**Kick-off: portable metal tool chest**

Fitters who work from vans carry their hand tools from van to site to bench. They want a metal tool chest with a lidded compartment on top and two drawers below. We plan 50,000 a year.

**What it must do**
- Stand in the usual van rack bay, shut and ready to travel: 600 mm wide, 260 mm deep and 280 mm high, clear.
- Weigh no more than 9 kg empty.
- Carry 10 kg in each drawer and 5 kg in the top. One person lifts it, full, in one hand.
- Take tools 400 mm long in all three spaces, up to 40 mm high in the drawers and 60 mm in the top.
- Each drawer opens at least 110 mm under its full load and runs freely when pulled at one end.
- The chest stands on a level bench with the lid open and one full drawer out.
- The lid stays open by itself.
- Once shut, the drawers stay home whichever way up the chest lands in the van.
- Owners bring their own padlocks, with 6 mm shackles. Locking the chest must secure the drawers as well as the lid.

**Where it lives**
Damp vans, workshops and building sites, with dust and splashes. It needn't be watertight, but it mustn't rust in ordinary use.

**Cost**
Factory cost should stay under 32 euros. Please let that settle close choices.

**The shop**
We are a sheet-metal maker. Two limits matter:
- Our paint oven runs at 180 °C, so whatever can't stand that goes on afterwards.
- We have nobody to adjust each chest by hand at the end of the line.

---

## What the 25 kg of tools does to the chest

The chest comes out at 7.8 kg, so the handle lifts (25 + 7.8) × 9.81 = 322 N. I size for 330 N. A full drawer weighs about 110 N with its pan. That is also the pull on its lock if the chest lies on its face.

## Fitting three tool spaces into the rack bay

The case is 520 x 218 mm and 240 mm high. Drawer undersides lie at 22 and 79.5 mm, the compartment floor at 139 mm, the lid's seam at 190 mm. The drawers are 453 mm clear between their hems, which takes a 400 mm tool. Using the bay's full 600 mm would only add weight.

| Choice | Taken | Alternative, and why it loses |
|---|---|---|
| Panels | Steel, 0.7 mm | Aluminium of equal stiffness, 1.0 mm, halves the panel weight, but costs far more per kilogram. Steel already meets 9 kg |
| Thickness | 0.7 mm | 1.0 mm: about 6 kg of panels grows by 6 × 0.3/0.7 = 2.6 kg, to 10.4 kg |
| Drawer guides | Ball slides | Folded runners bind. Pulled 200 mm off centre with 55 mm still guided, at friction 0.2: 2 × 0.2 × 200/55 = 1.5, and above 1 it jams |
| Travel | 125 mm | 175 mm puts the load 75 mm ahead of the base, not 25: 8.3 N m of tipping against 2.8 |
| Drawer security | Bar worked by the lid | Two key locks add cylinders and keys. A front flap adds about 0.3 kg and must be stowed |
| Handle | Folding, on the lid | Fixed upright it reaches 287 mm; the bay has 280 |
| Lid fastening | Two over-centre latches | One in the middle takes 165 N at mid-span of a 0.7 mm band |

## Lifting the chest by its lid

The handle's core is an 8 mm S355 rod. Taken as a simple beam between the bracket mouths, 119 mm apart, it sees 330 × 119/4 = 9.8 N m. Over 50 mm³ that is 195 MPa, against 355.

The lid skin can't take this alone. A 1 mm channel, 42 mm wide and 28 mm deep, runs under it to the lid's ends. Each bracket pulls 165 N at 53 mm from the middle: 165 × 206 = 34 N m, or about 84 MPa at the legs' edges, against the 140 that design may count on in DC01.

Half the load then passes to a piano hinge 503 mm long, and a quarter, 83 N, to each latch.

## Latches that hold without adjustment

Each lever turns on a pin in its base and draws a wire loop over a keeper. The loop pivots 6 mm from the pin and passes the line from hook to pin by 1.6 mm, so a pull on the lid presses the lever shut.

Loop, lid and band give 0.5 mm, which I estimate at 300 N of preload. That small stretch needs close placing, so the keepers' holes are drilled with the lid shut, from a jig pinned in the band's latch holes. Powder on both faces of the seam then lifts the lid by 2 × 0.07 = 0.14 mm, so the jig must set the holes that much lower.

A padlock eye stands through a slot in the lever. Its 7 mm hole takes the 6 mm shackle.

## One bar locks both drawers

A channel-shaped bar slides in a guide on the back wall. Each drawer has a barbed striker that passes through a window in the bar, and the barb stands 5 mm higher than the window's catching edge. A spring presses the bar down with about 5 N, some six times its weight, so it also holds upside down.

Opening the lid turns a wire crank, which lifts the bar 11 mm and clears the barbs by 6. A drawer shut after the lid lifts the bar by its own 30° ramp. The lock takes 25 mm of depth behind the drawers.

## Keeping dust out and the lid open

The lid lands on a ledge 6.5 mm wide, around a rim 15 mm high at the front and sides. There is no gasket. Slotted stays stop the lid at 100°, where its weight lies behind the hinge and holds it.

## Materials and processes at 50,000 a year

| Pieces | Material | Process, and what it asks |
|---|---|---|
| Shell, ends, inner walls, band, floor, lid skin and ends | DC01+ZE, 0.7 mm | Progressive dies, long flanges on the brake: one gauge, one bend radius except at hems and the lid's rounded edges, corner reliefs, laps for spot welds |
| Backing, bar guide, stay lugs | DC01+ZE, 1 to 1.2 mm | Progressive dies |
| Drawer pans | DC01+ZE, 0.7 mm | Progressive die: ribs and hemmed edges |
| Drawer fronts | DC01+ZE, 0.7 mm | Roll formed: one constant section |
| Strikers; lock bar; stays | DC01+ZE, 2 mm; DC01, 1.2 mm; DC01, 1.5 mm | Progressive dies; bar and stays zinc plated |
| Latch bases, keepers, brackets | DC01, 1 mm | Stamped, the brackets drawn; chrome plated |
| Latch levers | HC340LA strip (S355 class), 1 mm | Progressive die, chrome plated |
| Latch loops, bar spring | 301 stainless wire | Bent; coiled |
| Lifter | Galvanised C10C wire, 2.5 mm | Bent |
| Handle core; grip | S355 rod; TPE | Bent and zinc plated; moulded over the core |
| Pulls | 6063-T6 | Extruded, sawn, anodised |
| Stay and pivot rivets | C10C | Cold headed |

DC01+ZE comes with zinc on both faces; I ask for 7.5 µm a face. Inside the welded laps it is the only cover. Damp vans and sites are class C3 in ISO 9223, up to 2.1 µm a year: there it may last only 7.5/2.1, about three and a half years. The buyer must say if that will do; if not, the laps need a sealer. Water trapped in a lap eats it faster.

**Bought:** 27 x 175 mm ball slides rated 15 kg a pair, the ready-pinned piano hinge, zinc plated, the printed label, standard rivets and lever pins.

## Getting everything past the oven

1. Weld guide and floor to the shell, and the band to the floor. Weld each inner wall to its end, then add both sides.
2. Weld the lid with its ends, channel, hinge and lifter, and join it to the back.
3. Shut the lid and drill for the keepers.
4. Powder coat case and lid as one, 70 µm, and the welded drawers apart.
5. Rivet on handle, keepers, label and latches.
6. Open the lid; fit stays, lock bar and spring.
7. Rivet on the slides, crimp on the pulls and push the drawers home under the raised bar.
8. Spring in the latch loops and pinch their ends.

## Check against the brief

| Target | Verdict |
|---|---|
| Bay 600 x 260 x 280 mm | Met: 520 x 234 x 259.5 over padlock eyes, hinge and folded handle |
| 9 kg empty | Met: 7.8 kg |
| 10 kg a drawer, 5 kg on top | Slides are rated 15 kg a pair; pans and floor to be tested for lasting bend |
| Full chest lifted in one hand | Core and channel have margin for a steady lift; jerks, brackets and welds to be tested. Open for the person: 32.8 kg is above the 25 kg reference mass of ISO 11228-1, so the buyer must be asked about a lighter load or a second lifter |
| Tools 400 mm long; 40 and 60 mm high | Met: 453 mm in the drawers, more on top; 48 mm below the drawer's edge, 70 mm under the channel |
| Drawer opens 110 mm and runs freely | Travel met, 125 mm; running under load to be tested |
| Stands with lid open, one full drawer out | Met: 110 N × 0.025 m = 2.8 N m, against at least 6 kg × 9.81 × 0.107 m = 6.3 N m |
| Lid stays open | Met: at 100° the lid's middle lies at least 109 × sin 10° = 19 mm behind the hinge |
| Drawers stay home any way up | Met at rest. Open for hard landings: beyond about six times gravity the bar can lift off the barbs. It needs a stiffer spring or a block worked by the shut lid; jolts to be tested |
| 6 mm padlocks secure lid and drawers | Met, with a padlock on each latch |
| No rust | To be tested: faces inside the welded laps get no powder, and bare DC01 would rust there. So the painted sheet, the lifter's wire and the hinge come zinc-coated, which costs more; spot welds through the zinc and the finished chest are to be tested. Open for the laps: their zinc may last only about three and a half years, so the buyer must accept that or have them sealed |
| Under 32 euros | Not costed: pieces, plating and assembly must be priced before release. Served by steel in one panel gauge, bought slides and hinge, and no key locks |
| Oven | Met by the order of assembly |
| No hand adjustment | To be tested: the jig places the keepers, but lever force still varies; the latches have no adjuster if they wear |

With both full drawers out, a light pull can tip the chest. An aluminium label, 120 x 20 mm, riveted to the band between the latches, tells the owner to open one drawer at a time. Its words are dyed into the anodising, so they don't peel; the model shows the plate blank.

**Trade-offs I accept**
- Lever force should be near 20 N, but the jig's 0.2 mm may spread it from about 14 to 32 N. The loop wire is highly stressed at dead centre; this stays open until its stress is worked out against the wire's yield and fatigue strength. Both need trials.
- A drawer shut after the lid may need about 30 N if its ramp is dry.
- The finger gap behind the pulls is only 9 mm.
- Finger room under the handle is 34 mm in the middle, but only about 10 mm over the brackets' mouths.
- The pulls slide on endwise, so that station needs a clear drawer's width at its side.

design.py (build123d, millimetres) builds the pieces and their assembly, and ends with product, the parts list, where each made piece names the folder of its shop programs. Its other words: bodies: what moves as one, the first standing still; joins: how the copies of a body hold; joints: a tree, each at 0 in the pose drawn; after: joints that move first; holds_by: the pair that keeps a setting, or hand, or load; stops: copies that meet at the end of a range; loops: pins that close a linkage; followers: pushed along until they touch; springs: their two ends; order: each copy with the way it comes from, and how far; show: about six seconds of the product at work; set: formed after fitting; slack: loose by nature, but captive; along: threaded on before the wire is fixed; carries: the load of its use; yearly: how many are made in a year; spec: the ratings, loads, sizes and flows of such a product; aside: pushed off its place meanwhile. Part 1 of 2:

FILE: design.py
"""Portable steel tool chest: hinged lid, two drawers that the lid locks, two draw latches, folding handle."""
from math import asin, atan2, cos, degrees, hypot, pi, radians, sin, tan

from build123d import *


# Case
X, Y = 260, 109                                   # half width, half depth
SEAM, TOP = 190, 240                              # heights of the lid's seam and top
OPENING, SILL, HEAD = 239, 20, 138                # drawer opening: half width, bottom, top
T = 0.7                                           # panel sheet, and the inside radius of its bends
FACE = Y - T                                      # band, sill and back lie behind the flanges of the ends
INSIDE = FACE - T
CORNER, RELIEF, LAP = 2, 1, 14                    # corner notches, bend reliefs, spot-welding flanges
LEDGE, RIM = 6.5, 15                              # stepped rim under the lid
HEM, HEM_LEG = 3 * T, 4.4                         # open hems
RIB_W, RIB_R, RIB_H = 8, 3, 2                     # embossed ribs
FLOOR_RIBS = [(80 * i, 35 * j) for i in range(-2, 3) for j in range(-2, 3) if (i + j) % 2 == 0], 140, RIB_W  # places, size in x and y
PAN_RIBS = [(x, -7) for x in (-135, -45, 45, 135)], RIB_W, 156
WELD_WINDOWS = [(-66, 21), (-66, 76.5)], 36, 20   # in the inner walls: places, size in y and z

# Lid
LID_ROUND, LID_FLANGE, SKIRT_TOP = 12, 13, 220
BACKING_T, BACKING_Y, BACKING_H = 1, 21, 28
LID_OPEN = 100

# Stock piano hinge, 32 wide when open
LEAF_T, LEAF_W, KNUCKLE, KNUCKLES, KNUCKLE_R, KNUCKLE_PLAY, CURL = 0.8, 16, 21, 24, 1.4, 0.5, 300
PIN_D, PIN_L = 2.4, KNUCKLE * KNUCKLES - KNUCKLE_PLAY
HINGE, HINGE_GAP = Vector(0, INSIDE + KNUCKLE_R, SEAM), 2.5

# Lid stays
STAY_T, STAY_W, STAY_PLAY, STAY_X = 1.5, 11, 0.3, X - LEDGE - T      # they run inside the rim
STAY_PIVOT, STAY_PIN = Vector(0, 52, 214), Vector(0, 2, 196.5)
STAY_L = (HINGE + (STAY_PIVOT - HINGE).rotate(Axis.X, -LID_OPEN) - STAY_PIN).length
LUG_T, LUG_L, LUG_W = 1.2, 54, 15
STUD_D, STUD_SHANK, STUD_HEAD_D, STUD_HEAD_H, STUD_TAIL_D, STUD_TAIL_H = 5, 3, 8, 1.5, 4.6, 1
STUD_L = STAY_T + 2 * STAY_PLAY

# Drawers; other heights are from a drawer's underside
DRAWER_Z = (22, 79.5)
FRONT_X, FRONT_Y, FRONT_H = 237.5, -97, 54.5
BEAD, BEAD_R, BEAD_Z = 4, 3, (7, 9.3)
LIP_Y, LIP_H, LIP_RETURN = -111.5, 11.5, 4.5
PULL_X, PULL_WALL, PULL_CROWN, PULL_GRIP, PULL_PLAY = 236.5, 1, 0.8, 2.5, 0.3
FLUTES, FLUTE_PITCH, FLUTE_R, FLUTE_DEPTH = 8, 1.5, 2.5, 0.1
SLIDE_H, SLIDE_L, SLIDE_T, TRAVEL = 27, 175, 1.2, 125                # faces of a 27 mm ball slide
SLIDE_W = 10.4                                                       # it takes a side space of 10 to 10.5; 10.25 is left once coated
SLIDE_Z, WALL_HOLES, PAN_HOLES = 26, (-64, 64), (-48, 48)            # its holes, on the 32 mm pitch
PAN_X, PAN_BACK, PAN_H, TAB_Z = OPENING - SLIDE_W, 83, 52, (12, 46)

# Drawer lock: it lies behind the drawers, shut in by its guide
GUIDE_T, GUIDE_D, GUIDE_Z = 1, 19, (2.5, 188)
BAR_T, BAR_X, BAR_PLAY, FINGER_X, FINGER_TIP = 1.2, 12, 0.3, 5, 105
BAR_Y = INSIDE - GUIDE_D + GUIDE_T + BAR_PLAY     # the bar's front face
GUIDE_X = BAR_X + BAR_PLAY + GUIDE_T
CATCH_Z, WINDOW_W, WINDOW_PLAY = 38, 10, 2.5      # the bar's catching edges, above each drawer's underside
STRIKER_T, STRIKER_R, STRIKER_W, STRIKER_H = 2, 1.2, 62, 30
BARB_H, BARB_GAP, BARB_RAMP, HOOK_UNDER, HOOK_NECK = 5, 3, 30, 10, 1.5   # a drawer locks even if it stands 2 short of home
WIRE_D, WIRE_R, LIFTER_W, LIFTER_KNEE = 2.5, 3, 16, 3
CRANK_R, CRANK_ANGLE = 9.5, 50                    # the lifter's cross bar lies ahead of the hinge pin and below it
CRANK = HINGE + Vector(0, -CRANK_R, 0).rotate(Axis.X, CRANK_ANGLE)
BAR_IDLE, BAR_FREE = 3.5, 14                      # the lifter rises 3.5 idle, then raises the bar by 11 of its 14
SPRING_D, SPRING_WIRE, SPRING_COILS, SPRING_L, SPRING_FREE = 8, 0.7, 10, 25, 33   # 5 N on the locked bar, six times its weight
SPRING, TONGUE_W, TONGUE_L = Vector(0, BAR_Y - BAR_PLAY / 2, 7), 5, 6

# Bright fittings
FIT_T, FIT_R = 1, 0.5                             # strip, inside radius
RIVET_D, RIVET_HOLE = 4, 4.2
LABEL_W, LABEL_H, LABEL_RIVET_X = 120, 20, 54     # on the band, between the latches

# Handle and its brackets
BRACKET_X, EAR, EAR_Y, FLANGE, FLANGE_NOSE = 59.5, 6.5, 13, 10, 21
TUNNEL_R, TUNNEL_L, NOSE_L, DENT_R, DENT = 4.4, 19, 8, 2.5, 0.3
CORE_D, CORE_TIP, KEY_D, KEY_AT = 8, 44, 3, 4.5
GRIP_W, GRIP_H, ELBOW_D, ELBOW_X, ELBOW_R, SHOULDER_R = 19.5, 13, 11, BRACKET_X + 0.5, 9.5, 40
STEEP, GENTLE = radians(49), radians(18)          # slopes of the arch at the two ends of its shoulder
ARCH_R = (ELBOW_X + (ELBOW_R - SHOULDER_R) * sin(STEEP)) / sin(GENTLE) + SHOULDER_R
ARCH_H = ELBOW_R + ARCH_R + (ELBOW_R - SHOULDER_R) * cos(STEEP) + (SHOULDER_R - ARCH_R) * cos(GENTLE)
ELBOW, SHOULDER = (ELBOW_R, 180 - degrees(STEEP)), (SHOULDER_R, degrees(STEEP - GENTLE))
HANDLE_BENDS = [ELBOW, SHOULDER, (ARCH_R, 2 * degrees(GENTLE)), SHOULDER, ELBOW]
HANDLE_Z, HANDLE_REST = TOP + ELBOW_D / 2, degrees(asin((GRIP_W - ELBOW_D) / 2 / ARCH_H))

# Latches: x across, y up from the seam, z out from the front
LATCHES, LATCH_HALF, LATCH_RIVET_X = (-192.5, 192.5), 19, 13
HUMP_X, HUMP_H, HUMP_END, CHEEK_END = 6.7, 7.8, -8.8, -18.5
BASE_TOP, BASE_RIVET_Y = -1, -18.3
BASE_SIDE = [(LATCH_HALF, BASE_TOP), (LATCH_HALF, -22.5), (16.3, -26), (11.7, -43)]
KEEPER_Y, KEEPER_H, SEAT, SEAT_SLOPE = 8.3, 15, Vector(0, 13, 4.7), radians(35)
EYE_Y, EYE_Z, EYE_D, EYE_HOLE = -33.5, 8.8, 11, 7                    # takes a 6 mm padlock shackle
PIVOT, PIVOT_D, PIVOT_EAR = Vector(0, -14.5, 5.5), 2.5, 3.1
LEVER_X, LEVER_FACE, LEVER_TOP, LEVER_KNEE, LEVER_TIP_R, LEVER_SLOT, LEVER_R = 5.5, 4.5, 3.8, -22, 6.3, 2, 0.8
NIB_Y, NIB_D, NIB_H = -8.8, 1, 0.4
LEVER_TILT, LEVER_KICK, LEVER_OPEN, LOOP_OPEN = 14, 40, 125, 160
LEVER_TIP = Pos(0, LEVER_KNEE, LEVER_FACE - FIT_T) * Rot(X=-LEVER_KICK) * Pos(0, -1.5)
THROW = Vector(0, -6, 0)                          # the loop's ends, from the lever's pin: they pass 1.6 over centre
TOGGLE = PIVOT + THROW.rotate(Axis.X, LEVER_TILT)
LOOP_D, LOOP_X, LOOP_R, LOOP_TIP, LOOP_PLAY, PINCH_L = 2.4, 9.6, 3.4, 1.6, 0.3, 1.6
PIN_PLAY, STRETCH = 0.15, 0.5                     # loop, lid and band give by the stretch: about 300 N shut, 20 to 30 N on the lever
LOOP_L = (SEAT - TOGGLE).length - PIN_PLAY - STRETCH


def strip(axis, start, end, points, t=T, r=T):
    """Bent sheet from start to end along an axis. One face runs through points (the other two coordinates,
    then the corner's own inside radius, if it has one), and the metal lies to their left."""
    corners = [Vector(*p[:2]) for p in points]
    ways = [(b - a).normalized() for a, b in zip(corners, corners[1:])]
    lefts = [Vector(-way.Y, way.X) for way in ways]
    edges, ends = [], []
    for depth in (0, t):
        first = at = corners[0] + lefts[0] * depth
        for i in range(1, len(ways)):
            turn = atan2(ways[i - 1].cross(ways[i]).Z, ways[i - 1].dot(ways[i]))
            setback = ((*points[i], r)[2] + t * (turn > 0)) * tan(abs(turn) / 2)
            tangent = corners[i] - ways[i - 1] * setback + lefts[i - 1] * depth
            if (tangent - at).length > 1e-6:
                edges.append(Edge.make_line(at, tangent))
            at = corners[i] + ways[i] * setback + lefts[i] * depth
            edges.append(Edge.make_tangent_arc(tangent, ways[i - 1], at))
        ends.append((first, corners[-1] + lefts[-1] * depth))
        edges.append(Edge.make_line(at, ends[-1][1]))
    section = Face(Wire(edges + [Edge.make_line(a, b) for a, b in zip(*ends)]))
    plane = {"x": Plane.YZ.offset(start), "y": Plane.XZ.offset(-end), "z": Plane.XY.offset(start)}[axis]
    return Solid.extrude(plane.from_local_coords(section), plane.z_dir * (end - start))


def hem(edge, height, inward, up):
    """The last three points of a strip that runs up (1) or down (-1) to a hemmed edge."""
    return [(edge, height, T / 2), (edge + inward * HEM, height, T / 2), (edge + inward * HEM, height - up * HEM_LEG)]


def block(xs, ys, zs):
    """The box between two x, two y and two z."""
    return Solid.make_box(*(abs(b - a) for a, b in (xs, ys, zs)), Plane((min(xs), min(ys), min(zs))))


def wire(points, d, r):
    with BuildPart() as part:
        with BuildLine() as path:
            FilletPolyline(*points, radius=r)
        with BuildSketch(Plane(points[0], z_dir=Vector(points[1]) - Vector(points[0]))):
            Circle(d / 2)
        sweep(path=path.wire())
    return part.part


def ribs(z, places, length, width):
    """The solids under the ribs of a sheet's face at that height."""
    with BuildPart() as part:
        with BuildSketch(Plane.XY.offset(z)):
            with Locations(places):
                RectangleRounded(length + 2 * RIB_H, width + 2 * RIB_H, RIB_R + RIB_H)
        extrude(amount=RIB_H, taper=45)
    return part.part


def slope(a, b):
    """Angle about x of the line from a to b."""
    return degrees(atan2(b.Z - a.Z, b.Y - a.Y))


def latch_holes(y):
    return [(x + side * LATCH_RIVET_X, SEAM + y) for x in LATCHES for side in (-1, 1)]


def bracket_holes():
    return [(side * (BRACKET_X - EAR), y) for side in (-1, 1) for y in (-EAR_Y, EAR_Y)]


def label_holes():
    return [(side * LABEL_RIVET_X, SEAM + BASE_RIVET_Y) for side in (-1, 1)]


def make_shell():
    """Sill, bottom and back."""
    with BuildPart() as part:
        add(strip("x", CORNER - X, X - CORNER, [(LAP - FACE, SILL), (-FACE, SILL), (-FACE, T), (FACE, T), (FACE, SEAM - HINGE_GAP)]))
        for side in (-1, 1):  # the sill's top lies between the inner walls
            add(block((side * (OPENING - 0.2), side * X), (-Y, 0), (SILL - CORNER, SILL)), mode=Mode.SUBTRACT)
    return part.part


def make_right_end():
    """End with its front upright and the stepped, hemmed rim. Its bottom and rear flanges reach past the inner wall,
    so that they are spot welded from the drawer bay."""
    with BuildPart() as part:
        add(strip("z", CORNER, SEAM - HINGE_GAP, [(OPENING, -Y), (X, -Y), (X, Y), (OPENING - LAP, Y)]))
        add(strip("y", CORNER - Y, Y - CORNER, [*hem(STAY_X, SEAM + RIM, 1, 1)[::-1], (STAY_X, SEAM - T), (X - T, SEAM - T), (X - T, T),
                                                (OPENING - LAP, T)]))
        add(block((OPENING, X - CORNER), (-Y, -FACE), (0, SEAM)))
        add(block((OPENING, X - LEDGE + HEM), (-FACE, LEDGE - FACE), (SEAM - T, TOP)), mode=Mode.SUBTRACT)
        with Locations(Plane.YZ.offset(X - LEDGE) * Pos(STAY_PIN.Y, STAY_PIN.Z)):
            Hole(STUD_SHANK / 2 + 0.1, T)
    return part.part


def make_left_end():
    return mirror(make_right_end(), Plane.YZ)


def make_right_wall():
    """Inner wall that carries the slides; its front flange, the reveal of the opening, is welded to the upright.
    A cranked electrode reaches that lap and the sill's through two windows."""
    outer, low, high, behind_band = OPENING + T, 2 * T, HEAD + T, LAP - INSIDE + RELIEF
    with BuildPart() as part:
        add(strip("z", SILL - 1, HEAD - 0.2, [(OPENING + LAP, -INSIDE), (outer, -INSIDE), (outer, behind_band)]))
        add(strip("z", low + CORNER, high - CORNER, [(outer, CORNER - FACE), (outer, INSIDE), (OPENING - LAP, INSIDE)]))
        add(strip("y", behind_band, INSIDE - CORNER, [(OPENING - LAP, low), (outer, low), (outer, high), (OPENING - LAP, high)]))
        add(block((OPENING, X), (CORNER - FACE + RELIEF, behind_band), (high - CORNER, high)), mode=Mode.SUBTRACT)
        with BuildSketch(Plane.YZ.offset(OPENING)):  # rivet holes and windows
            with Locations([(y, z + SLIDE_Z) for y in WALL_HOLES for z in DRAWER_Z]):
                Circle(RIVET_HOLE / 2)
            with Locations(WELD_WINDOWS[0]):
                RectangleRounded(*WELD_WINDOWS[1:], 6)
        extrude(amount=T, mode=Mode.SUBTRACT)
    return part.part


def make_left_wall():
    return mirror(make_right_wall(), Plane.YZ)


def make_band():
    half = X - LEDGE - RELIEF
    with BuildPart() as part:
        add(strip("x", -half, half, [(LAP - FACE, HEAD + T), (-INSIDE, HEAD + T), (-INSIDE, SEAM - T), (LEDGE - INSIDE, SEAM - T),
                                     *hem(LEDGE - INSIDE, SEAM + RIM, -1, 1)]))
        with BuildSketch(Plane.XZ.offset(INSIDE)):
            with Locations(latch_holes(BASE_RIVET_Y) + label_holes()):
                Circle(RIVET_HOLE / 2)
        extrude(amount=T, mode=Mode.SUBTRACT)
    return part.part


def make_floor():
    # Ribbed floor of the top compartment, notched closely round the lock bar's guide
    with BuildPart() as part:
        add(strip("y", CORNER - INSIDE, INSIDE - CORNER, [(T - X, LAP), (T - X, 0), (X - T, 0), (X - T, LAP)]))
        add(strip("x", T + CORNER - X, X - T - CORNER, [(0, 0), (INSIDE, 0), (INSIDE, LAP)]))
        with BuildSketch():
            with Locations((0, INSIDE)):
                RectangleRounded(2 * (GUIDE_X + LAP + RELIEF), 2 * (GUIDE_T + RELIEF + T), 1)
                RectangleRounded(2 * GUIDE_X + RELIEF, 2 * GUIDE_D + RELIEF, 2)
        extrude(amount=LAP, mode=Mode.SUBTRACT)
        add(ribs(T, *FLOOR_RIBS))
        add(ribs(0, *FLOOR_RIBS), mode=Mode.SUBTRACT)
    return part.part


def make_lid(drilled=True):
    """Skin with round front and rear edges; its flanges lap over the lid's ends. The keepers' holes are drilled on the
    welded, shut chest, from a jig that is pinned in the band's holes: so each latch gets its stretch within 0.2."""
    flat, big = FACE - LID_ROUND - 2 * RELIEF, LID_ROUND - T
    skirt = [(X, FACE - LAP), (X, FACE), (-X, FACE), (-X, FACE - LAP)]
    with BuildPart() as part:
        add(strip("x", -X, X, [(FACE, SEAM + HINGE_GAP), (FACE, TOP, big), (-FACE, TOP, big), (-FACE, SEAM + 1.5)]))
        for side in (-1, 1):  # reliefs beside the flanges
            end = (side * (X - CORNER), side * X)
            add(block(end, (-flat - RELIEF, flat + RELIEF), (TOP - T, TOP)), mode=Mode.SUBTRACT)
            add(block(end, (-Y, Y), (SEAM, SKIRT_TOP + RELIEF)), mode=Mode.SUBTRACT)
        for side in (-1, 1):
            add(strip("z", SEAM + HINGE_GAP, SKIRT_TOP, [(side * x, side * y) for x, y in skirt]))
        add(strip("y", -flat, flat, [(X, TOP - LID_FLANGE), (X, TOP), (-X, TOP), (-X, TOP - LID_FLANGE)]))
        add(strip("x", 2 * CORNER - X, X - 2 * CORNER, [(-FACE, SKIRT_TOP), *hem(-FACE, SEAM, 1, -1)]))
        if drilled:
            with BuildSketch(Plane.XZ.offset(INSIDE)):
                with Locations(latch_holes(KEEPER_Y)):
                    Circle(RIVET_HOLE / 2)
            extrude(amount=T, mode=Mode.SUBTRACT)
        with Locations([(x, y, TOP) for x, y in bracket_holes()]):
            Hole(RIVET_HOLE / 2, T)
    return part.part


def make_lid_end():
    with BuildPart() as part:
        add(strip("y", T - INSIDE, INSIDE - T, [*hem(X - T, SEAM, -1, -1)[::-1], (X - T, TOP - 2 * T)]))
        fillet(part.edges().filter_by(Axis.X).group_by(Axis.Z)[-1], LID_ROUND - 2 * T)
    return part.part


def make_backing():
    # Channel that takes the handle's load to the lid's ends
    end, corner = X - 2 * T, 2 * BACKING_T + RELIEF
    with BuildPart() as part:
        for axis, length, width in (("x", end - corner, BACKING_Y), ("y", BACKING_Y - corner, end)):
            add(strip(axis, -length, length, [(width, -BACKING_H), (width, 0), (-width, 0), (-width, -BACKING_H)], BACKING_T, BACKING_T))
        with Locations(bracket_holes()):
            Hole(RIVET_HOLE / 2)
    return part.part


def make_hinge_leaf():
    """About the pin; the lid's leaf is the same piece turned over."""
    with BuildPart() as part:
        with BuildSketch() as knuckles:
            with Locations((-KNUCKLE / 2, -KNUCKLE_R - LEAF_T / 2)):
                with GridLocations(2 * KNUCKLE, 0, KNUCKLES // 2, 1):
                    Rectangle(KNUCKLE - KNUCKLE_PLAY, LEAF_T)
        extrude(amount=-LEAF_W)
        revolve(knuckles.faces(), -Axis.X, CURL)
        add(block((-PIN_L / 2, PIN_L / 2), (-KNUCKLE_R - LEAF_T, -KNUCKLE_R), (-LEAF_W, -HINGE_GAP)))
    return part.part


def make_hinge_pin():
    """It comes staked in the hinge's end knuckles."""
    with BuildPart() as part:
        Cylinder(PIN_D / 2, PIN_L)
    return part.part


def make_stay():
    """Slotted link about its pivot; the slot's end stops the lid."""
    bore, slot = STUD_D + 2 * STAY_PLAY, STAY_L - (STAY_PIVOT - STAY_PIN).length + 3
    with BuildPart() as part:
        with BuildSketch(Plane.YZ):
            with Locations((-STAY_L / 2, 0)):
                SlotCenterToCenter(STAY_L + 2, STAY_W)
            Circle((STUD_D + STAY_PLAY) / 2, mode=Mode.SUBTRACT)
            with Locations((slot / 2 - STAY_L + STAY_PLAY, 0)):
                SlotCenterToCenter(slot, bore, mode=Mode.SUBTRACT)
        extrude(amount=STAY_T / 2, both=True)
    return part.part


def make_stay_lug():
    """Bridge on the lid's end that brings the stay's pivot in line with the rim; the rivet is set on a flat anvil slid under it."""
    depth, crown = LEDGE - T - LUG_T, 7
    side = [(depth, LUG_L / 2), (depth, crown + depth), (0, crown)]
    with BuildPart() as part:
        add(strip("z", -LUG_W / 2, LUG_W / 2, side + [(x, -y) for x, y in side[::-1]], LUG_T, LUG_T))
        with Locations(Plane.YZ):
            Hole(STUD_SHANK / 2 + 0.1)
    return part.part


def shoulder_rivet(grip, tail_d=STUD_TAIL_D, tail_h=STUD_TAIL_H):
    """As set: the stay rides on the shoulder, below z = 0, and rim or lug is gripped above it."""
    with BuildPart() as part:
        with BuildSketch(Plane.XZ):
            Polygon((0, -STUD_L - STUD_HEAD_H), (STUD_HEAD_D / 2, -STUD_L - STUD_HEAD_H), (STUD_HEAD_D / 2, -STUD_L),
                    (STUD_D / 2, -STUD_L), (STUD_D / 2, 0), (STUD_SHANK / 2, 0), (STUD_SHANK / 2, grip),
                    (tail_d / 2, grip), (tail_d / 2, grip + tail_h), (0, grip + tail_h), align=None)
        revolve(axis=Axis.Z)
    return part.part


def make_stay_rivet():
    return shoulder_rivet(T)


def make_pivot_rivet():
    return shoulder_rivet(LUG_T)


def lock_windows(low, high, seat, way):
    """What is punched from guide and bar: a window for each striker, from low to high about its catching edge, and one for
    the spring, which sits at that height on a tongue that points up (1) or down (-1)."""
    with BuildPart() as part:
        with BuildSketch(Plane.XZ):
            with Locations([(0, z + CATCH_Z + (low + high) / 2) for z in DRAWER_Z]):
                RectangleRounded(WINDOW_W, high - low, 0.6)
            with Locations((0, seat + way * (SPRING_L + RELIEF) / 2)):
                RectangleRounded(WINDOW_W, SPRING_L + RELIEF, 0.6)
            with Locations((0, seat)):
                SlotOverall(2 * TONGUE_L, TONGUE_W, rotation=90, mode=Mode.SUBTRACT)
        extrude(amount=-Y)
    return part.part


def make_bar_guide():
    """Hat section on the back. It covers the lock bar from the bottom to the seam, and its flanges end under the hinge."""
    half, front = GUIDE_X - GUIDE_T, INSIDE - GUIDE_D + GUIDE_T
    side = [(GUIDE_X + LAP, INSIDE), (half, INSIDE), (half, front)]
    with BuildPart() as part:
        add(strip("z", *GUIDE_Z, side + [(-x, y) for x, y in side[::-1]], GUIDE_T, GUIDE_T))
        add(block((-X, X), (INSIDE - 2 * GUIDE_T - RELIEF, Y), (SEAM - LEAF_W - RELIEF, SEAM)), mode=Mode.SUBTRACT)
        add(lock_windows(-HOOK_UNDER - WINDOW_PLAY, BARB_H + WINDOW_PLAY, SPRING.Z + SPRING_L, -1), mode=Mode.SUBTRACT)
    return part.part

def make_lock_bar():
    """Channel that the spring holds down on the case's bottom, with the upper edges of its windows ahead of the strikers' barbs.
    Its finger lies over the lifter; its legs are short enough to pass the hinge, so it drops in from above."""
    legs, finger = INSIDE - LEAF_T - BAR_PLAY, CRANK.Z + WIRE_D / 2 + BAR_IDLE
    top, web = finger - 3 * BAR_T, BAR_Y + BAR_T
    with BuildPart() as part:
        add(strip("z", 2 * T, top, [(-BAR_X, legs), (-BAR_X, BAR_Y), (BAR_X, BAR_Y), (BAR_X, legs)], BAR_T, BAR_T))
        add(strip("x", -FINGER_X, FINGER_X, [(web, top), (web, finger), (FINGER_TIP, finger)], BAR_T, BAR_T))
        add(lock_windows(-HOOK_UNDER - BAR_FREE, 0, SPRING.Z, 1), mode=Mode.SUBTRACT)
    return part.part


def make_bar_spring():
    with BuildPart() as part:
        with BuildSketch():
            Circle(SPRING_D / 2)
            Circle(SPRING_D / 2 - SPRING_WIRE, mode=Mode.SUBTRACT)
        extrude(amount=SPRING_L)
    return part.part

def make_striker():
    """Plate behind the drawer's closed back, with a hook turned out of its middle; z = 0 is the bar's catching edge.
    A drawer that is shut after the lid lifts the bar by the barb's ramp."""
    half, root, gap = STRIKER_T / 2, STRIKER_T + STRIKER_R + RELIEF, 2.5
    barb = BAR_Y + BAR_T + BARB_GAP - PAN_BACK
    nose = barb + 1 + (BARB_H + HOOK_NECK) / tan(radians(BARB_RAMP))
    with BuildPart() as part:
        with BuildSketch(Plane.XZ):
            with Locations((0, (BARB_H - HOOK_UNDER) / 2)):
                RectangleRounded(STRIKER_W, STRIKER_H, 3)
                with Locations((root - nose / 2 - gap, 0)):
                    RectangleRounded(nose + 2 * gap, BARB_H + HOOK_UNDER + 2 * gap, 1, mode=Mode.SUBTRACT)
        extrude(amount=-STRIKER_T)
        add(strip("z", -HOOK_UNDER, BARB_H, [(root, STRIKER_T), (half, STRIKER_T), (half, root)], STRIKER_T, STRIKER_R))
        with BuildSketch(Plane.YZ):
            Polygon((root, -HOOK_UNDER), (nose, -HOOK_UNDER), (nose, -HOOK_NECK), (barb + 1, BARB_H), (barb, BARB_H),
                    (barb, -HOOK_NECK), (root, -HOOK_NECK), align=None)
        extrude(amount=half, both=True)
    return part.part


def lifter_points():
    y = INSIDE - LEAF_T - WIRE_D / 2
    leg = [(y, SEAM + LEAF_W), (y, SEAM + LIFTER_KNEE), (CRANK.Y, CRANK.Z)]
    return [(-LIFTER_W / 2, *p) for p in leg] + [(LIFTER_W / 2, *p) for p in leg[::-1]]


def make_lifter():
    """Wire crank on the lid's leaf; it raises the lock bar by its finger."""
    return wire(lifter_points(), WIRE_D, WIRE_R)


def make_drawer_pan():
    front, rear, back_half = FRONT_Y + T, PAN_BACK + 0.1 + T, PAN_X - CORNER - RELIEF
    tabs = [(PAN_X - LAP, front), (PAN_X, front), (PAN_X, rear), (PAN_X - LAP, rear)]  # spot welded to front and back
    with BuildPart() as part:
        add(strip("y", front + CORNER, PAN_BACK - CORNER, [*hem(-PAN_X, PAN_H, 1, 1)[::-1], (-PAN_X, T), (PAN_X, T), *hem(PAN_X, PAN_H, -1, 1)]))
        add(strip("x", -back_half, back_half, [(0, T), (PAN_BACK, T), *hem(PAN_BACK, PAN_H, -1, 1)]))
        add(strip("z", *TAB_Z, tabs))
        add(strip("z", *TAB_Z, [(-x, y) for x, y in tabs[::-1]]))
        with BuildSketch(Plane.YZ):
            with Locations([(y, SLIDE_Z) for y in PAN_HOLES]):
                Circle(RIVET_HOLE / 2)
        extrude(amount=PAN_X, both=True, mode=Mode.SUBTRACT)
        add(ribs(2 * T, *PAN_RIBS))
        add(ribs(T, *PAN_RIBS), mode=Mode.SUBTRACT)
    return part.part


def make_drawer_front():
    """Rolled section: a flange under the pan, the bead, the face, and the lip for the pull."""
    back, nose, lip = FRONT_Y + T, FRONT_Y + T - BEAD, FRONT_H - LIP_H
    with BuildPart() as part:
        add(strip("x", -FRONT_X, FRONT_X, [(FRONT_Y + LAP, T), (nose, T, BEAD_R), (nose, BEAD_Z[0], BEAD_R), (back, BEAD_Z[1]),
                                           (back, FRONT_H), (LIP_Y, FRONT_H), (LIP_Y, lip), (LIP_Y + LIP_RETURN, lip)]))
    return part.part


def make_pull(pinch=PULL_PLAY):
    """Ribbed extrusion that slides over the drawer's lip; crimping pinches its legs in. The origin is the middle of the lip's face."""
    half, w = LIP_H / 2 + PULL_PLAY, PULL_WALL
    tip, back = half - pinch, LIP_RETURN + PULL_PLAY - pinch
    with BuildPart() as part:
        with BuildSketch(Plane.YZ):
            with BuildLine():
                crown = ThreePointArc((-w, half + w), (-w - PULL_CROWN, 0), (-w, -half - w))
                Polyline((-w, -half - w), (back + w, -tip - w), (back + w, PULL_GRIP - tip), (back, PULL_GRIP - tip), (back, -tip),
                         (1.5, -tip), (0, -half), (0, half), (1.5, tip), (PULL_GRIP, tip), (PULL_GRIP, tip + w), (-w, half + w))
            make_face()
            places = [0.5 + (i - (FLUTES - 1) / 2) * FLUTE_PITCH / crown.length for i in range(FLUTES)]
            with Locations([crown @ u + (crown % u).rotate(Axis.Z, -90) * (FLUTE_R - FLUTE_DEPTH) for u in places]):
                Circle(FLUTE_R, mode=Mode.SUBTRACT)
        extrude(amount=PULL_X, both=True)
    return part.part


def slide_member(side, holes, radius):
    """A channel of the bought slide, from x = 0 at the wall; balls, stops, detent and release lever are inside the unit."""
    with BuildPart() as part:
        add(strip("y", -SLIDE_L / 2, SLIDE_L / 2, [(x, -z) for x, z in side] + side[::-1], SLIDE_T, radius))
        with BuildSketch(Plane.YZ):
            with Locations([(y, 0) for y in holes]):
                Circle(RIVET_HOLE / 2)
        extrude(amount=-SLIDE_W, mode=Mode.SUBTRACT)
    return part.part


def make_slide_outer():
    return slide_member([(-8, SLIDE_H / 2 - 4), (-8, SLIDE_H / 2), (0, SLIDE_H / 2)], WALL_HOLES, SLIDE_T)


def make_slide_inner():
    return slide_member([(-5.4, SLIDE_H / 2 - SLIDE_T - 0.1), (-5.4, 8), (SLIDE_T - SLIDE_W, 8)], PAN_HOLES, 0.5)


def handle_path():
    """Centre line of the handle: stub, elbow, shoulder, crown, and back."""
    with BuildLine():
        path = [Line((-CORE_TIP, 0), (-ELBOW_X, 0))]
        for radius, turn in HANDLE_BENDS:
            path.append(JernArc(path[-1] @ 1, path[-1] % 1, radius, -turn))
        path.append(Line(path[-1] @ 1, (CORE_TIP, 0)))
    return [line.edge() for line in path]


def make_handle_core():
    """Its bare ends turn in the brackets; pins through their cross holes keep the arch in the middle of the grip's mould."""
    with BuildPart() as part:
        with BuildSketch(Plane.YZ.offset(-CORE_TIP)):
            Circle(CORE_D / 2)
        sweep(path=Wire(handle_path()))
        with GridLocations(2 * (CORE_TIP + KEY_AT), 0, 2, 1):
            Cylinder(KEY_D / 2, 2 * CORE_D, mode=Mode.SUBTRACT)
    return part.part


def grip_body():
    arch, steps = Wire(handle_path()[2:5]), 12
    with BuildPart() as part:
        for u in (i / steps for i in range(steps + 1)):
            swell = sin(radians(180 * u))
            with BuildSketch(Plane(arch @ u, x_dir=(0, 0, 1), z_dir=arch % u)):
                Ellipse((ELBOW_D + (GRIP_W - ELBOW_D) * swell) / 2, (ELBOW_D + (GRIP_H - ELBOW_D) * swell) / 2)
        loft()
        for side in (-1, 1):
            with BuildSketch(Plane((side * ELBOW_X, 0, 0), x_dir=(0, 0, 1), z_dir=(-side, 0, 0))):
                Circle(ELBOW_D / 2)
            revolve(axis=Axis((side * ELBOW_X, ELBOW_R, 0), (0, 0, side)), revolution_arc=ELBOW[1])
    return part.part


def make_handle_grip():
    with BuildPart() as part:
        add(grip_body())
        add(make_handle_core(), mode=Mode.SUBTRACT)
    return part.part


def bracket_form(skin):
    """The solid under the bracket's inner face (skin = 0), or under its outer face (skin = its thickness)."""
    high, past, below = ELBOW_D / 2 + TUNNEL_R, 15, 9
    lean = NOSE_L / high
    toe = TUNNEL_L + NOSE_L + skin * hypot(1, lean)
    with BuildPart() as part:
        with BuildSketch(Plane.XZ) as side:
            Polygon((past, -below), (past, high + skin), (lean * (high + skin) - toe, high + skin), (-toe - below * lean, -below), align=None)
            fillet(side.vertices().group_by(Axis.Y)[-1].sort_by(Axis.X)[0], 7 + skin)
        extrude(amount=TUNNEL_R + skin, both=True)
        fillet([e for e in part.edges() if abs(e.center().Y) > 1 and e.center().Z > 1 - below and e.center().X < past - 1],
               TUNNEL_R - 0.3 + skin)
        add(block((-50, past), (-40, 40), (-below, skin)))
        fillet([e for e in part.edges().filter_by_position(Axis.Z, skin - 0.01, skin + 0.01)
                if abs(e.center().Y) < FLANGE and -45 < e.center().X < past - 1], 2.5 - skin)
        with Locations((-EAR, 0, high + FIT_T + DENT_R - DENT)):  # a dent in the crown takes up the core's play
            Sphere(DENT_R + FIT_T - skin, rotation=(90, 0, 0), mode=Mode.SUBTRACT)
    return part.part


def make_handle_bracket():
    """Pressed saddle, open at x = 0 and closed toward -x."""
    with BuildPart() as part:
        add(bracket_form(FIT_T))
        add(bracket_form(0), mode=Mode.SUBTRACT)
        with BuildSketch(Plane.XY.offset(-1)) as outline:
            with Locations((-EAR, 0)):
                SlotCenterToCenter(2 * EAR_Y, 2 * EAR, rotation=90)
                Rectangle(FLANGE_NOSE - EAR, 2 * FLANGE, align=(Align.MAX, Align.CENTER))
            with Locations((-FLANGE_NOSE, 0)):
                Circle(FLANGE)
            fillet([v for v in outline.vertices() if abs(v.X + 2 * EAR) < 0.01 and abs(v.Y) < FLANGE + 1], 2)
            with Locations((-EAR, -EAR_Y), (-EAR, EAR_Y)):
                Circle(RIVET_HOLE / 2, mode=Mode.SUBTRACT)
        extrude(amount=20, mode=Mode.INTERSECT)
    return part.part


def hump(low, high):
    """The hat section that keeper and latch base share."""
    x, h = HUMP_X - FIT_T, HUMP_H - FIT_T
    return strip("y", low, high, [(-LOOP_X, 0), (-x, 0), (-x, h), (x, h), (x, 0), (LOOP_X, 0)], FIT_T, FIT_R)


def make_keeper():
    seat, foot = LOOP_D / 2 + 0.1, FIT_T + FIT_R - SEAT.Z
    start = -seat * Vector(cos(SEAT_SLOPE), sin(SEAT_SLOPE))
    end = start.X + (start.Y - foot) * tan(SEAT_SLOPE)
    with BuildPart() as part:
        with BuildSketch():
            with Locations((0, KEEPER_Y)):
                RectangleRounded(2 * LATCH_HALF, KEEPER_H, 2.5)
                Rectangle(2 * (HUMP_X + FIT_R), KEEPER_H, mode=Mode.SUBTRACT)
                with GridLocations(2 * LATCH_RIVET_X, 0, 2, 1):
                    Circle(RIVET_HOLE / 2, mode=Mode.SUBTRACT)
        extrude(amount=FIT_T)
        add(hump(KEEPER_Y - KEEPER_H / 2, KEEPER_Y + KEEPER_H / 2))
        with BuildSketch(Plane.YZ):  # the loop's seat behind the hook, and the slope that leads it there from the lid
            with Locations((SEAT.Y + seat - LOOP_D / 2, SEAT.Z)):
                Circle(seat)
                Polygon((0, seat), (start.X, start.Y), (end, foot), (end, -SEAT.Z), (KEEPER_H, -SEAT.Z), (KEEPER_H, seat), align=None)
        extrude(amount=LOOP_X, both=True, mode=Mode.SUBTRACT)
    return part.part


def make_latch_base():
    foot, gap, inner = HUMP_X + 2 * FIT_R, 1.2, 3.4
    with BuildPart() as part:
        with BuildSketch() as plate:  # its halves close up under the lever as the hump is formed
            Polygon(*[(-x, y) for x, y in BASE_SIDE], *BASE_SIDE[::-1], align=None)
            fillet(plate.vertices(), 2.5)
            for width, end in ((2 * foot, CHEEK_END - gap), (2 * inner, EYE_Y - EYE_D / 2 - gap), (0.4, BASE_SIDE[-1][1])):
                Rectangle(width, -end, align=(Align.CENTER, Align.MAX), mode=Mode.SUBTRACT)
            with Locations((-LATCH_RIVET_X, BASE_RIVET_Y), (LATCH_RIVET_X, BASE_RIVET_Y)):
                Circle(RIVET_HOLE / 2, mode=Mode.SUBTRACT)
        extrude(amount=FIT_T)
        add(hump(CHEEK_END, BASE_TOP))
        add(block((-foot, foot), (CHEEK_END, HUMP_END), (PIVOT.Z, HUMP_H)), mode=Mode.SUBTRACT)
        with Locations([Pos(side * (HUMP_X - FIT_T / 2)) * Pos(PIVOT) * Rot(Y=90) for side in (-1, 1)]):  # cheeks for the pin
            Cylinder(PIVOT_EAR, FIT_T)
            Hole(PIVOT_D / 2 + 0.05)
        add(strip("y", EYE_Y - EYE_D / 2, EYE_Y + EYE_D / 2, [(-inner, 0), (FIT_T / 2, 0), (FIT_T / 2, EYE_Z)], FIT_T, FIT_R))
        with Locations(Plane.YZ * Pos(EYE_Y, EYE_Z)):  # padlock eye, turned up from the plate
            Cylinder(EYE_D / 2, FIT_T)
            Hole(EYE_HOLE / 2)
    return part.part


def make_latch_lever():
    """About its pin, with the face along y and a round tip kicked out for the finger."""
    under, wall, lip = LEVER_FACE - FIT_T, LEVER_FACE - FIT_T - LEVER_R - 0.1, LEVER_TOP - FIT_T
    first, last, neck, web = lip - RELIEF, LEVER_KNEE + 2.1, LEVER_KNEE + 1, LEVER_X - FIT_T - LEVER_R - 0.1
    rest = [(y, (FIT_T - PIVOT.Z) / cos(radians(LEVER_TILT)) - y * tan(radians(LEVER_TILT))) for y in (last, THROW.Y)]
    with BuildPart() as part:
        add(strip("y", last, first, [(LEVER_X, wall), (LEVER_X, LEVER_FACE), (-LEVER_X, LEVER_FACE), (-LEVER_X, wall)], FIT_T, LEVER_R))
        add(strip("x", -web, web, [(neck, under), (lip, under), (lip, 1.7)], FIT_T, LEVER_R))
        add(strip("x", -LEVER_TIP_R, LEVER_TIP_R, [tuple(LEVER_TIP.position)[1:], (LEVER_KNEE, under), (neck, under)], FIT_T, 1.5))
        with BuildSketch(Plane(LEVER_TIP)):
            Circle(LEVER_TIP_R)
            split(bisect_by=Plane.XZ)
        extrude(amount=FIT_T)
        for x in (-LEVER_X, LEVER_X - FIT_T):  # the flanges stop the lever on the base plate
            with BuildSketch(Plane.YZ.offset(x)):
                Polygon((first, wall), (last, wall), *rest, (0, -PIVOT_EAR), align=None)
                Circle(PIVOT_EAR)
                split(bisect_by=Plane.XZ.offset(-wall))
                Circle(PIVOT_D / 2 + 0.1, mode=Mode.SUBTRACT)
                with Locations((THROW.Y - LOOP_PLAY / 2, THROW.Z)):  # the loop pulls against the top of its holes
                    Circle((LOOP_D + LOOP_PLAY) / 2, mode=Mode.SUBTRACT)
            extrude(amount=FIT_T)
        for plane, y, length in ((Plane.XY.offset(under), -17.5, 11.6), (Plane(LEVER_TIP), 1, 7)):  # slot for the padlock eye
            with BuildSketch(plane):
                with Locations((0, y)):
                    SlotOverall(length, LEVER_SLOT, rotation=90)
            extrude(amount=3, both=True, mode=Mode.SUBTRACT)
        for z, mode in ((LEVER_FACE, Mode.ADD), (under, Mode.SUBTRACT)):  # nib above the slot; it stands clear of the slot's end
            with Locations((0, NIB_Y, z + NIB_H / 2)):
                Cone(NIB_D / 2 + NIB_H, NIB_D / 2, NIB_H, mode=mode)
    return part.part


def loop_points():
    side = [(LOOP_TIP, 0), (LOOP_X, 0), (LOOP_X, LOOP_L)]
    return [(-x, y, 0) for x, y in side] + [(x, y, 0) for x, y in side[::-1]]


def make_latch_loop():
    """Spring wire. Its ends are sprung into the lever, then pinched wider than its holes: the legs can spread, but not draw out."""
    thick, wide = LOOP_D / 2, pi * LOOP_D / 2
    with BuildPart() as part:
        add(wire(loop_points(), LOOP_D, LOOP_R))
        with GridLocations(2 * LOOP_TIP + PINCH_L, 0, 2, 1):
            Box(PINCH_L, wide, wide, mode=Mode.SUBTRACT)
            Box(PINCH_L, thick, wide)
    return part.part


def make_label():
    """Plate whose print tells the owner to open one drawer at a time. It is as thick as the latch bases, so it takes their rivets."""
    with BuildPart() as part:
        with BuildSketch(Plane.XZ.offset(FACE)):
            with Locations((0, SEAM + BASE_RIVET_Y)):
                RectangleRounded(LABEL_W, LABEL_H, 2.5)
            with Locations(label_holes()):
                Circle(RIVET_HOLE / 2, mode=Mode.SUBTRACT)
        extrude(amount=FIT_T)
    return part.part


def make_round_rivet(d, grip):
    """Round-head solid rivet, as set."""
    head, high = 0.875 * d, 0.6 * d
    with BuildPart() as part:
        with BuildSketch(Plane.XZ):
            with BuildLine():
                TangentArc((0, high), (head, 0), tangent=(1, 0))
                Polyline((head, 0), (d / 2, 0), (d / 2, -grip), (head, -grip))
                TangentArc((0, -grip - high), (head, -grip), tangent=(1, 0))
                Line((0, -grip - high), (0, high))
            make_face()
        revolve(axis=Axis.Z)
    return part.part


def make_flat_rivet(grip, tail):
    """Flat-head or blind rivet, as set."""
    with BuildPart() as part:
        with BuildSketch(Plane.XZ) as section:
            Polygon((0, -grip - tail), (3, -grip - tail), (3, -grip), (RIVET_D / 2, -grip), (RIVET_D / 2, 0), (3.75, 0), (3.75, 1), (0, 1),
                    align=None)
            fillet(section.vertices().group_by(Axis.X)[-1].sort_by(Axis.Y)[-1], 0.6)
        revolve(axis=Axis.Z)
    return part.part


if __name__ == "__main__":
    leaf, bracket, lid_end, striker = make_hinge_leaf(), make_handle_bracket(), make_lid_end(), make_striker()
    stay, lug, stay_rivet, pivot_rivet = make_stay(), make_stay_lug(), make_stay_rivet(), make_pivot_rivet()
    pan, front, pull, outer, inner = make_drawer_pan(), make_drawer_front(), make_pull(), make_slide_outer(), make_slide_inner()
    base, lever, loop, keeper = make_latch_base(), make_latch_lever(), make_latch_loop(), make_keeper()
    latch_rivet, lever_pin = make_round_rivet(RIVET_D, FIT_T + T), make_round_rivet(PIVOT_D, 2 * HUMP_X)
    bracket_rivet, slide_rivet = make_flat_rivet(FIT_T + T + BACKING_T, 1), make_flat_rivet(SLIDE_T + T, 2.5)
    latches = [Pos(x, -FACE, SEAM) * Rot(X=90) for x in LATCHES]
    slides = [Pos(side * OPENING, 0, z + SLIDE_Z) * Rot(Y=90 - 90 * side) for z in DRAWER_Z for side in (-1, 1)]
    pivots, pins = ([Pos(side * STAY_X) * Pos(at) * Rot(Y=90 - 90 * side) for side in (-1, 1)] for at in (STAY_PIVOT, STAY_PIN))
    handle = Pos(0, 0, HANDLE_Z) * Rot(X=HANDLE_REST)

    assembly = Compound(children=[
        Location() * make_shell(),  # Shell-1
        Location() * make_left_end(),  # Left end-1
        Location() * make_right_end(),  # Right end-1
        Location() * make_left_wall(),  # Left wall-1
        Location() * make_right_wall(),  # Right wall-1
        Location() * make_band(),  # Band-1
        Pos(0, 0, HEAD + T) * make_floor(),  # Floor-1
        Location() * make_lid(),  # Lid-1
        *[Rot(Z=turn) * lid_end for turn in (180, 0)],  # Lid end
        Pos(0, 0, TOP - T) * make_backing(),  # Backing-1
        *[Pos(HINGE) * Rot(Y=turn) * leaf for turn in (0, 180)],  # Hinge leaf
        Pos(HINGE) * Rot(Y=90) * make_hinge_pin(),  # Hinge pin-1
        *[at * lug for at in pivots],  # Stay lug
        *[Pos(side * (STAY_X - STUD_L / 2)) * Pos(STAY_PIVOT) * Rot(X=slope(STAY_PIN, STAY_PIVOT)) * stay for side in (-1, 1)],  # Stay
        *[at * Rot(Y=90) * pivot_rivet for at in pivots],  # Pivot rivet
        *[at * Rot(Y=90) * stay_rivet for at in pins],  # Stay rivet
        Location() * make_bar_guide(),  # Bar guide-1
        Location() * make_lock_bar(),  # Lock bar-1
        Pos(SPRING) * make_bar_spring(),  # Bar spring-1
        Location() * make_lifter(),  # Lifter-1
        *[Pos(0, 0, z) * pan for z in DRAWER_Z],  # Drawer pan
        *[Pos(0, 0, z) * front for z in DRAWER_Z],  # Drawer front
        *[Pos(0, PAN_BACK, z + CATCH_Z) * striker for z in DRAWER_Z],  # Striker
        *[Pos(0, LIP_Y, z + FRONT_H - LIP_H / 2) * pull for z in DRAWER_Z],  # Pull
        *[at * outer for at in slides],  # Slide outer
        *[at * inner for at in slides],  # Slide inner
        *[at * Pos(-SLIDE_T, y) * Rot(Y=-90) * slide_rivet for at in slides for y in WALL_HOLES],  # Slide rivet
        *[at * Pos(SLIDE_T - SLIDE_W, y) * Rot(Y=90) * slide_rivet for at in slides for y in PAN_HOLES],  # Slide rivet
        handle * make_handle_core(),  # Handle core-1
        handle * make_handle_grip(),  # Handle grip-1
        *[Rot(Z=turn) * Pos(BRACKET_X, 0, TOP) * bracket for turn in (180, 0)],  # Handle bracket
        *[Pos(x, y, TOP + FIT_T) * bracket_rivet for x, y in bracket_holes()],  # Bracket rivet
        *[at * keeper for at in latches],  # Keeper
        *[at * base for at in latches],  # Latch base
        *[at * Pos(PIVOT) * Rot(X=LEVER_TILT) * lever for at in latches],  # Latch lever
        *[at * Pos(TOGGLE) * Rot(X=slope(TOGGLE, SEAT)) * loop for at in latches],  # Latch loop
        *[at * Pos(PIVOT) * Pos(HUMP_X) * Rot(Y=90) * lever_pin for at in latches],  # Lever pin
        *[Pos(x, -FACE - FIT_T, z) * Rot(X=90) * latch_rivet for y in (BASE_RIVET_Y, KEEPER_Y) for x, z in latch_holes(y)],  # Latch rivet
        Location() * make_label(),  # Label-1
        *[Pos(x, -FACE - FIT_T, z) * Rot(X=90) * latch_rivet for x, z in label_holes()],  # Latch rivet
    ])


def copies(name, *numbers):
    return [f"{name}-{n}" for n in numbers]


def made(names, material, finish, **more):
    return {name: {"folder": name.lower().replace(" ", "_"), "material": material, "finish": finish, **more} for name in names}


def put(*names, way=None, travel=300):
    return {"put": list(names), "from": way, "travel": travel} if way else {"put": list(names)}


def pan_rivets(n):
    return copies("Slide rivet", *range(4 * n + 5, 4 * n + 9))


def drawer(n):
    return [f"Drawer pan-{n}", f"Drawer front-{n}", f"Striker-{n}", f"Pull-{n}", *copies("Slide inner", 2 * n - 1, 2 * n), *pan_rivets(n)]

def on_latch(n, at):
    return [LATCHES[n - 1], -FACE - at.Z, SEAM + at.Y]


def on_stay(n, at):
    return [SIDES[n] * (STAY_X - STUD_L / 2), at.Y, at.Z]


def latch_pose(lever):
    """Both levers at that angle, with their loops sliding up behind the hooks."""
    toggle = PIVOT + THROW.rotate(Axis.X, LEVER_TILT - lever)
    loop = lever + degrees(asin((SEAT.Z - toggle.Z) / LOOP_L)) - slope(TOGGLE, SEAT)
    return {"lever 1": lever, "lever 2": lever, "loop 1": loop, "loop 2": loop}


LEFT, RIGHT, FRONT, BACK, ABOVE, BELOW = (-1, 0, 0), (1, 0, 0), (0, -1, 0), (0, 1, 0), (0, 0, 1), (0, 0, -1)
UNLATCHED = {"lever 1": LEVER_OPEN, "lever 2": LEVER_OPEN, "loop 1": LOOP_OPEN, "loop 2": LOOP_OPEN}
WALL_RIVETS = {"Left wall-1": copies("Slide rivet", 1, 2, 5, 6), "Right wall-1": copies("Slide rivet", 3, 4, 7, 8)}
SLIDE = {"bought": f"ball-bearing drawer slide {SLIDE_H} x {SLIDE_L}, 15 kg a pair, with stop, hold-in detent and release lever",
         "material": "steel DC01", "finish": "zinc steel"}
PIANO_HINGE = {"bought": f"weld-on piano hinge {2 * LEAF_W} x {LEAF_T} x {PIN_L}, zinc-plated steel, with its {PIN_D} pin staked in",
               "material": "steel DC01", "finish": "#333335 paint"}
SPOT_WELDS = [("Bar guide-1", "Shell-1"), ("Hinge leaf-1", "Shell-1"), ("Floor-1", "Shell-1"), ("Band-1", "Floor-1"),
              ("Backing-1", "Lid-1"), ("Hinge leaf-2", "Lid-1"), ("Lifter-1", "Hinge leaf-2"),
              *[(f"{piece}-{n}", f"Drawer pan-{n}") for n in (1, 2) for piece in ("Drawer front", "Striker")],
              *[(f"Lid end-{n}", other) for n in (1, 2) for other in ("Lid-1", "Backing-1", f"Stay lug-{n}")],
              *[(f"{side} {piece}-1", f"{other}-1") for side in ("Left", "Right") for piece, other in
                [("wall", f"{side} end"), ("wall", "Shell"), ("wall", "Floor"), ("end", "Shell"), ("end", "Floor"), ("end", "Band")]]]
LID = ["Lid-1", "Backing-1", "Hinge leaf-2", "Lifter-1", *copies("Bracket rivet", 1, 2, 3, 4), *copies("Latch rivet", 5, 6, 7, 8),
       *[f"{piece}-{n}" for piece in ("Lid end", "Stay lug", "Pivot rivet", "Handle bracket", "Keeper") for n in (1, 2)]]
HANDLE = ["Handle core-1", "Handle grip-1"]
SIDES = {1: -1, 2: 1}
LID_ASIDE = {copy: [0, 0, 250] for copy in LID + HANDLE}

product = {
    "name": "Portable steel tool chest with two drawers",
    "yearly": 50000,
    "pieces": {
        **made(["Shell", "Left end", "Right end", "Left wall", "Right wall", "Band", "Floor", "Lid", "Lid end",
                "Backing", "Bar guide", "Stay lug"], "steel DC01+ZE", "#333335 paint"),
        **made(["Lifter"], "galvanised cold-heading steel C10C", "#333335 paint"),
        **made(["Drawer pan", "Drawer front", "Striker"], "steel DC01+ZE", "#1580d0 paint"),
        **made(["Pull"], "aluminium 6063-T6", "aluminium", set=True),
        **made(["Lock bar", "Stay"], "steel DC01", "zinc steel"),
        **made(["Bar spring"], "stainless spring steel 301", "stainless steel"),
        **made(["Stay rivet", "Pivot rivet"], "cold-heading steel C10C", "zinc steel", set=True),
        **made(["Handle core"], "structural steel S355", "zinc steel"),
        **made(["Handle grip"], "TPE", "black plastic"),
        **made(["Handle bracket", "Keeper", "Latch base"], "steel DC01", "chrome"),
        **made(["Latch lever"], "structural steel S355", "chrome"),
        **made(["Latch loop"], "stainless spring steel 301", "stainless steel", flexible=True, set=True),
        "Hinge leaf": PIANO_HINGE,
        "Hinge pin": PIANO_HINGE,
        "Slide outer": SLIDE,
        "Slide inner": SLIDE,
        "Slide rivet": {"bought": "ISO 15979 blind rivet 4 x 6", "material": "cold-heading steel C10C", "finish": "zinc steel", "set": True},
        "Bracket rivet": {"bought": "DIN 7338 flat-head rivet 4 x 6", "material": "cold-heading steel C10C", "finish": "chrome", "set": True},
        "Label": {"bought": f"anodised aluminium label {LABEL_W} x {LABEL_H} x {FIT_T}, printed OPEN ONE DRAWER AT A TIME",
                  "material": "aluminium 5005", "finish": "aluminium"},
        "Latch rivet": {"bought": f"RIVET {RIVET_D}x{FIT_T + T}", "finish": "chrome"},
        "Lever pin": {"bought": f"RIVET {PIVOT_D}x{2 * HUMP_X}", "finish": "chrome"},
    },
    "bodies": {
        "case": ["Shell-1"],
        "lid": LID,
        **{f"stay {n}": [f"Stay-{n}"] for n in (1, 2)},
        "bar": ["Lock bar-1"],
        "handle": HANDLE,
        **{f"drawer {n}": drawer(n) for n in (1, 2)},
        **{f"lever {n}": [f"Latch lever-{n}"] for n in (1, 2)},
        **{f"loop {n}": [f"Latch loop-{n}"] for n in (1, 2)},
    },
    "joins": [
        *[[a, b, "weld"] for a, b in SPOT_WELDS],  # spot welds; the lifter's are projection welds
        *[[f"Pull-{n}", f"Drawer front-{n}", "crimp"] for n in (1, 2)],
        *[[rivet, wall, "stake"] for wall, rivets in WALL_RIVETS.items() for rivet in rivets],
        *[[rivet, f"Drawer pan-{n}", "stake"] for n in (1, 2) for rivet in pan_rivets(n)],
        *[[rivet, "Backing-1", "stake"] for rivet in copies("Bracket rivet", 1, 2, 3, 4)],
        *[[f"Pivot rivet-{n}", f"Stay lug-{n}", "stake"] for n in (1, 2)],
        ["Stay rivet-1", "Left end-1", "stake"], ["Stay rivet-2", "Right end-1", "stake"],
        ["Handle grip-1", "Handle core-1", "overmould"],
    ],
    "joints": [
        # The stretched loop holds a shut lever on its stop, past centre; once lifted, it falls back unless the hand holds it.
        *[{"name": f"lever {n}", "type": "hinge", "on": "case", "moves": f"lever {n}", "at": on_latch(n, PIVOT), "axis": LEFT,
           "range": [0, LEVER_OPEN], "holds_by": "hand"} for n in (1, 2)],
        *[{"name": f"loop {n}", "type": "hinge", "on": f"lever {n}", "moves": f"loop {n}", "at": on_latch(n, TOGGLE), "axis": RIGHT,
           "slack": True} for n in (1, 2)],
        {"name": "lid", "type": "hinge", "on": "case", "moves": "lid", "at": HINGE, "axis": LEFT, "range": [0, LID_OPEN], "after": UNLATCHED},
        *[{"name": f"stay {n}", "type": "hinge", "on": "lid", "moves": f"stay {n}", "at": on_stay(n, STAY_PIVOT), "axis": RIGHT} for n in (1, 2)],
        {"name": "bar", "type": "slide", "on": "case", "moves": "bar", "at": [0, BAR_Y, HEAD], "axis": ABOVE, "range": [0, BAR_FREE]},
        {"name": "handle", "type": "hinge", "on": "lid", "moves": "handle", "at": [0, 0, HANDLE_Z], "axis": RIGHT,
         "range": [0, 180 - 2 * HANDLE_REST], "holds_by": "hand"},
        *[{"name": f"drawer {n}", "type": "slide", "on": "case", "moves": f"drawer {n}", "at": [0, 0, z + SLIDE_Z], "axis": FRONT,
           "range": [0, TRAVEL], "after": {**UNLATCHED, "lid": LID_OPEN}} for n, z in enumerate(DRAWER_Z, 1)],
    ],
    "loops": [{"between": [f"stay {n}", "case"], "type": "slot", "at": on_stay(n, STAY_PIN), "axis": RIGHT,
               "along": (STAY_PIVOT - STAY_PIN).normalized()} for n in (1, 2)],
    "followers": [{"joint": "bar", "between": ["Lock bar-1", "Lifter-1"], "toward": -1}],
    "springs": [{"copy": "Bar spring-1", "from": ["bar", SPRING], "to": ["case", SPRING + Vector(0, 0, SPRING_L)]}],
    "stops": [
        {"joint": "lid", "at": 0, "between": ["Lid end-1", "Left end-1"]},
        *[{"joint": "lid", "at": LID_OPEN, "between": [f"Stay-{n}", f"Stay rivet-{n}"]} for n in (1, 2)],
        {"joint": "bar", "at": 0, "between": ["Lock bar-1", "Shell-1"]},
        {"joint": "bar", "at": BAR_FREE, "between": ["Lock bar-1", "Striker-1"]},
        *[{"joint": f"lever {n}", "at": at, "between": [f"Latch lever-{n}", f"Latch base-{n}"]} for n in (1, 2) for at in (0, LEVER_OPEN)],
    ],
    "order": [
        # Case and lid are welded, joined by the ready-pinned hinge, drilled for the keepers and coated as one.
        put("Shell-1"), put("Bar guide-1", way=ABOVE), put("Floor-1", way=FRONT), put("Band-1", way=FRONT),
        *[step for side, inside, outside in (("Left", RIGHT, LEFT), ("Right", LEFT, RIGHT)) for step in [
            {"group": f"{side} side", "steps": [put(f"{side} end-1"), put(f"{side} wall-1", way=inside)]}, put(f"@{side} side", way=outside)]],
        *[{"group": f"lid end {n}", "steps": [put(f"Lid end-{n}"), put(f"Stay lug-{n}", way=inside)]} for n, inside in ((1, RIGHT), (2, LEFT))],
        {"group": "lid", "steps": [
            put("Lid-1"), put("Backing-1", way=BELOW), put("Hinge leaf-1", "Hinge leaf-2", "Hinge pin-1", way=FRONT, travel=60),
            put("Lifter-1", way=BELOW), put("@lid end 1", way=BELOW), put("@lid end 2", way=BELOW)]},
        put("@lid", way=ABOVE),
        # Plated pieces, plastics and slides go on after the oven.
        {"group": "handle", "steps": [put("Handle core-1"), put("Handle grip-1", way=ABOVE)]}, put("@handle", way=ABOVE),
        *[{"put": [f"Handle bracket-{n}"], "path": [[-20 * side, 0, 0], [0, -40, 0], [0, 0, 40]]} for n, side in SIDES.items()],
        put(*copies("Bracket rivet", 1, 2, 3, 4), way=ABOVE),
        put(*copies("Keeper", 1, 2), way=FRONT), put(*copies("Latch rivet", 5, 6, 7, 8), way=FRONT),
        put("Label-1", way=FRONT), put(*copies("Latch rivet", 9, 10), way=FRONT),
        *[step for n in (1, 2) for step in [
            {"group": f"latch {n}", "steps": [put(f"Latch base-{n}"), put(f"Latch lever-{n}", way=FRONT), put(f"Lever pin-{n}", way=RIGHT)]},
            put(f"@latch {n}", way=FRONT), put(*copies("Latch rivet", 2 * n - 1, 2 * n), way=FRONT)]],
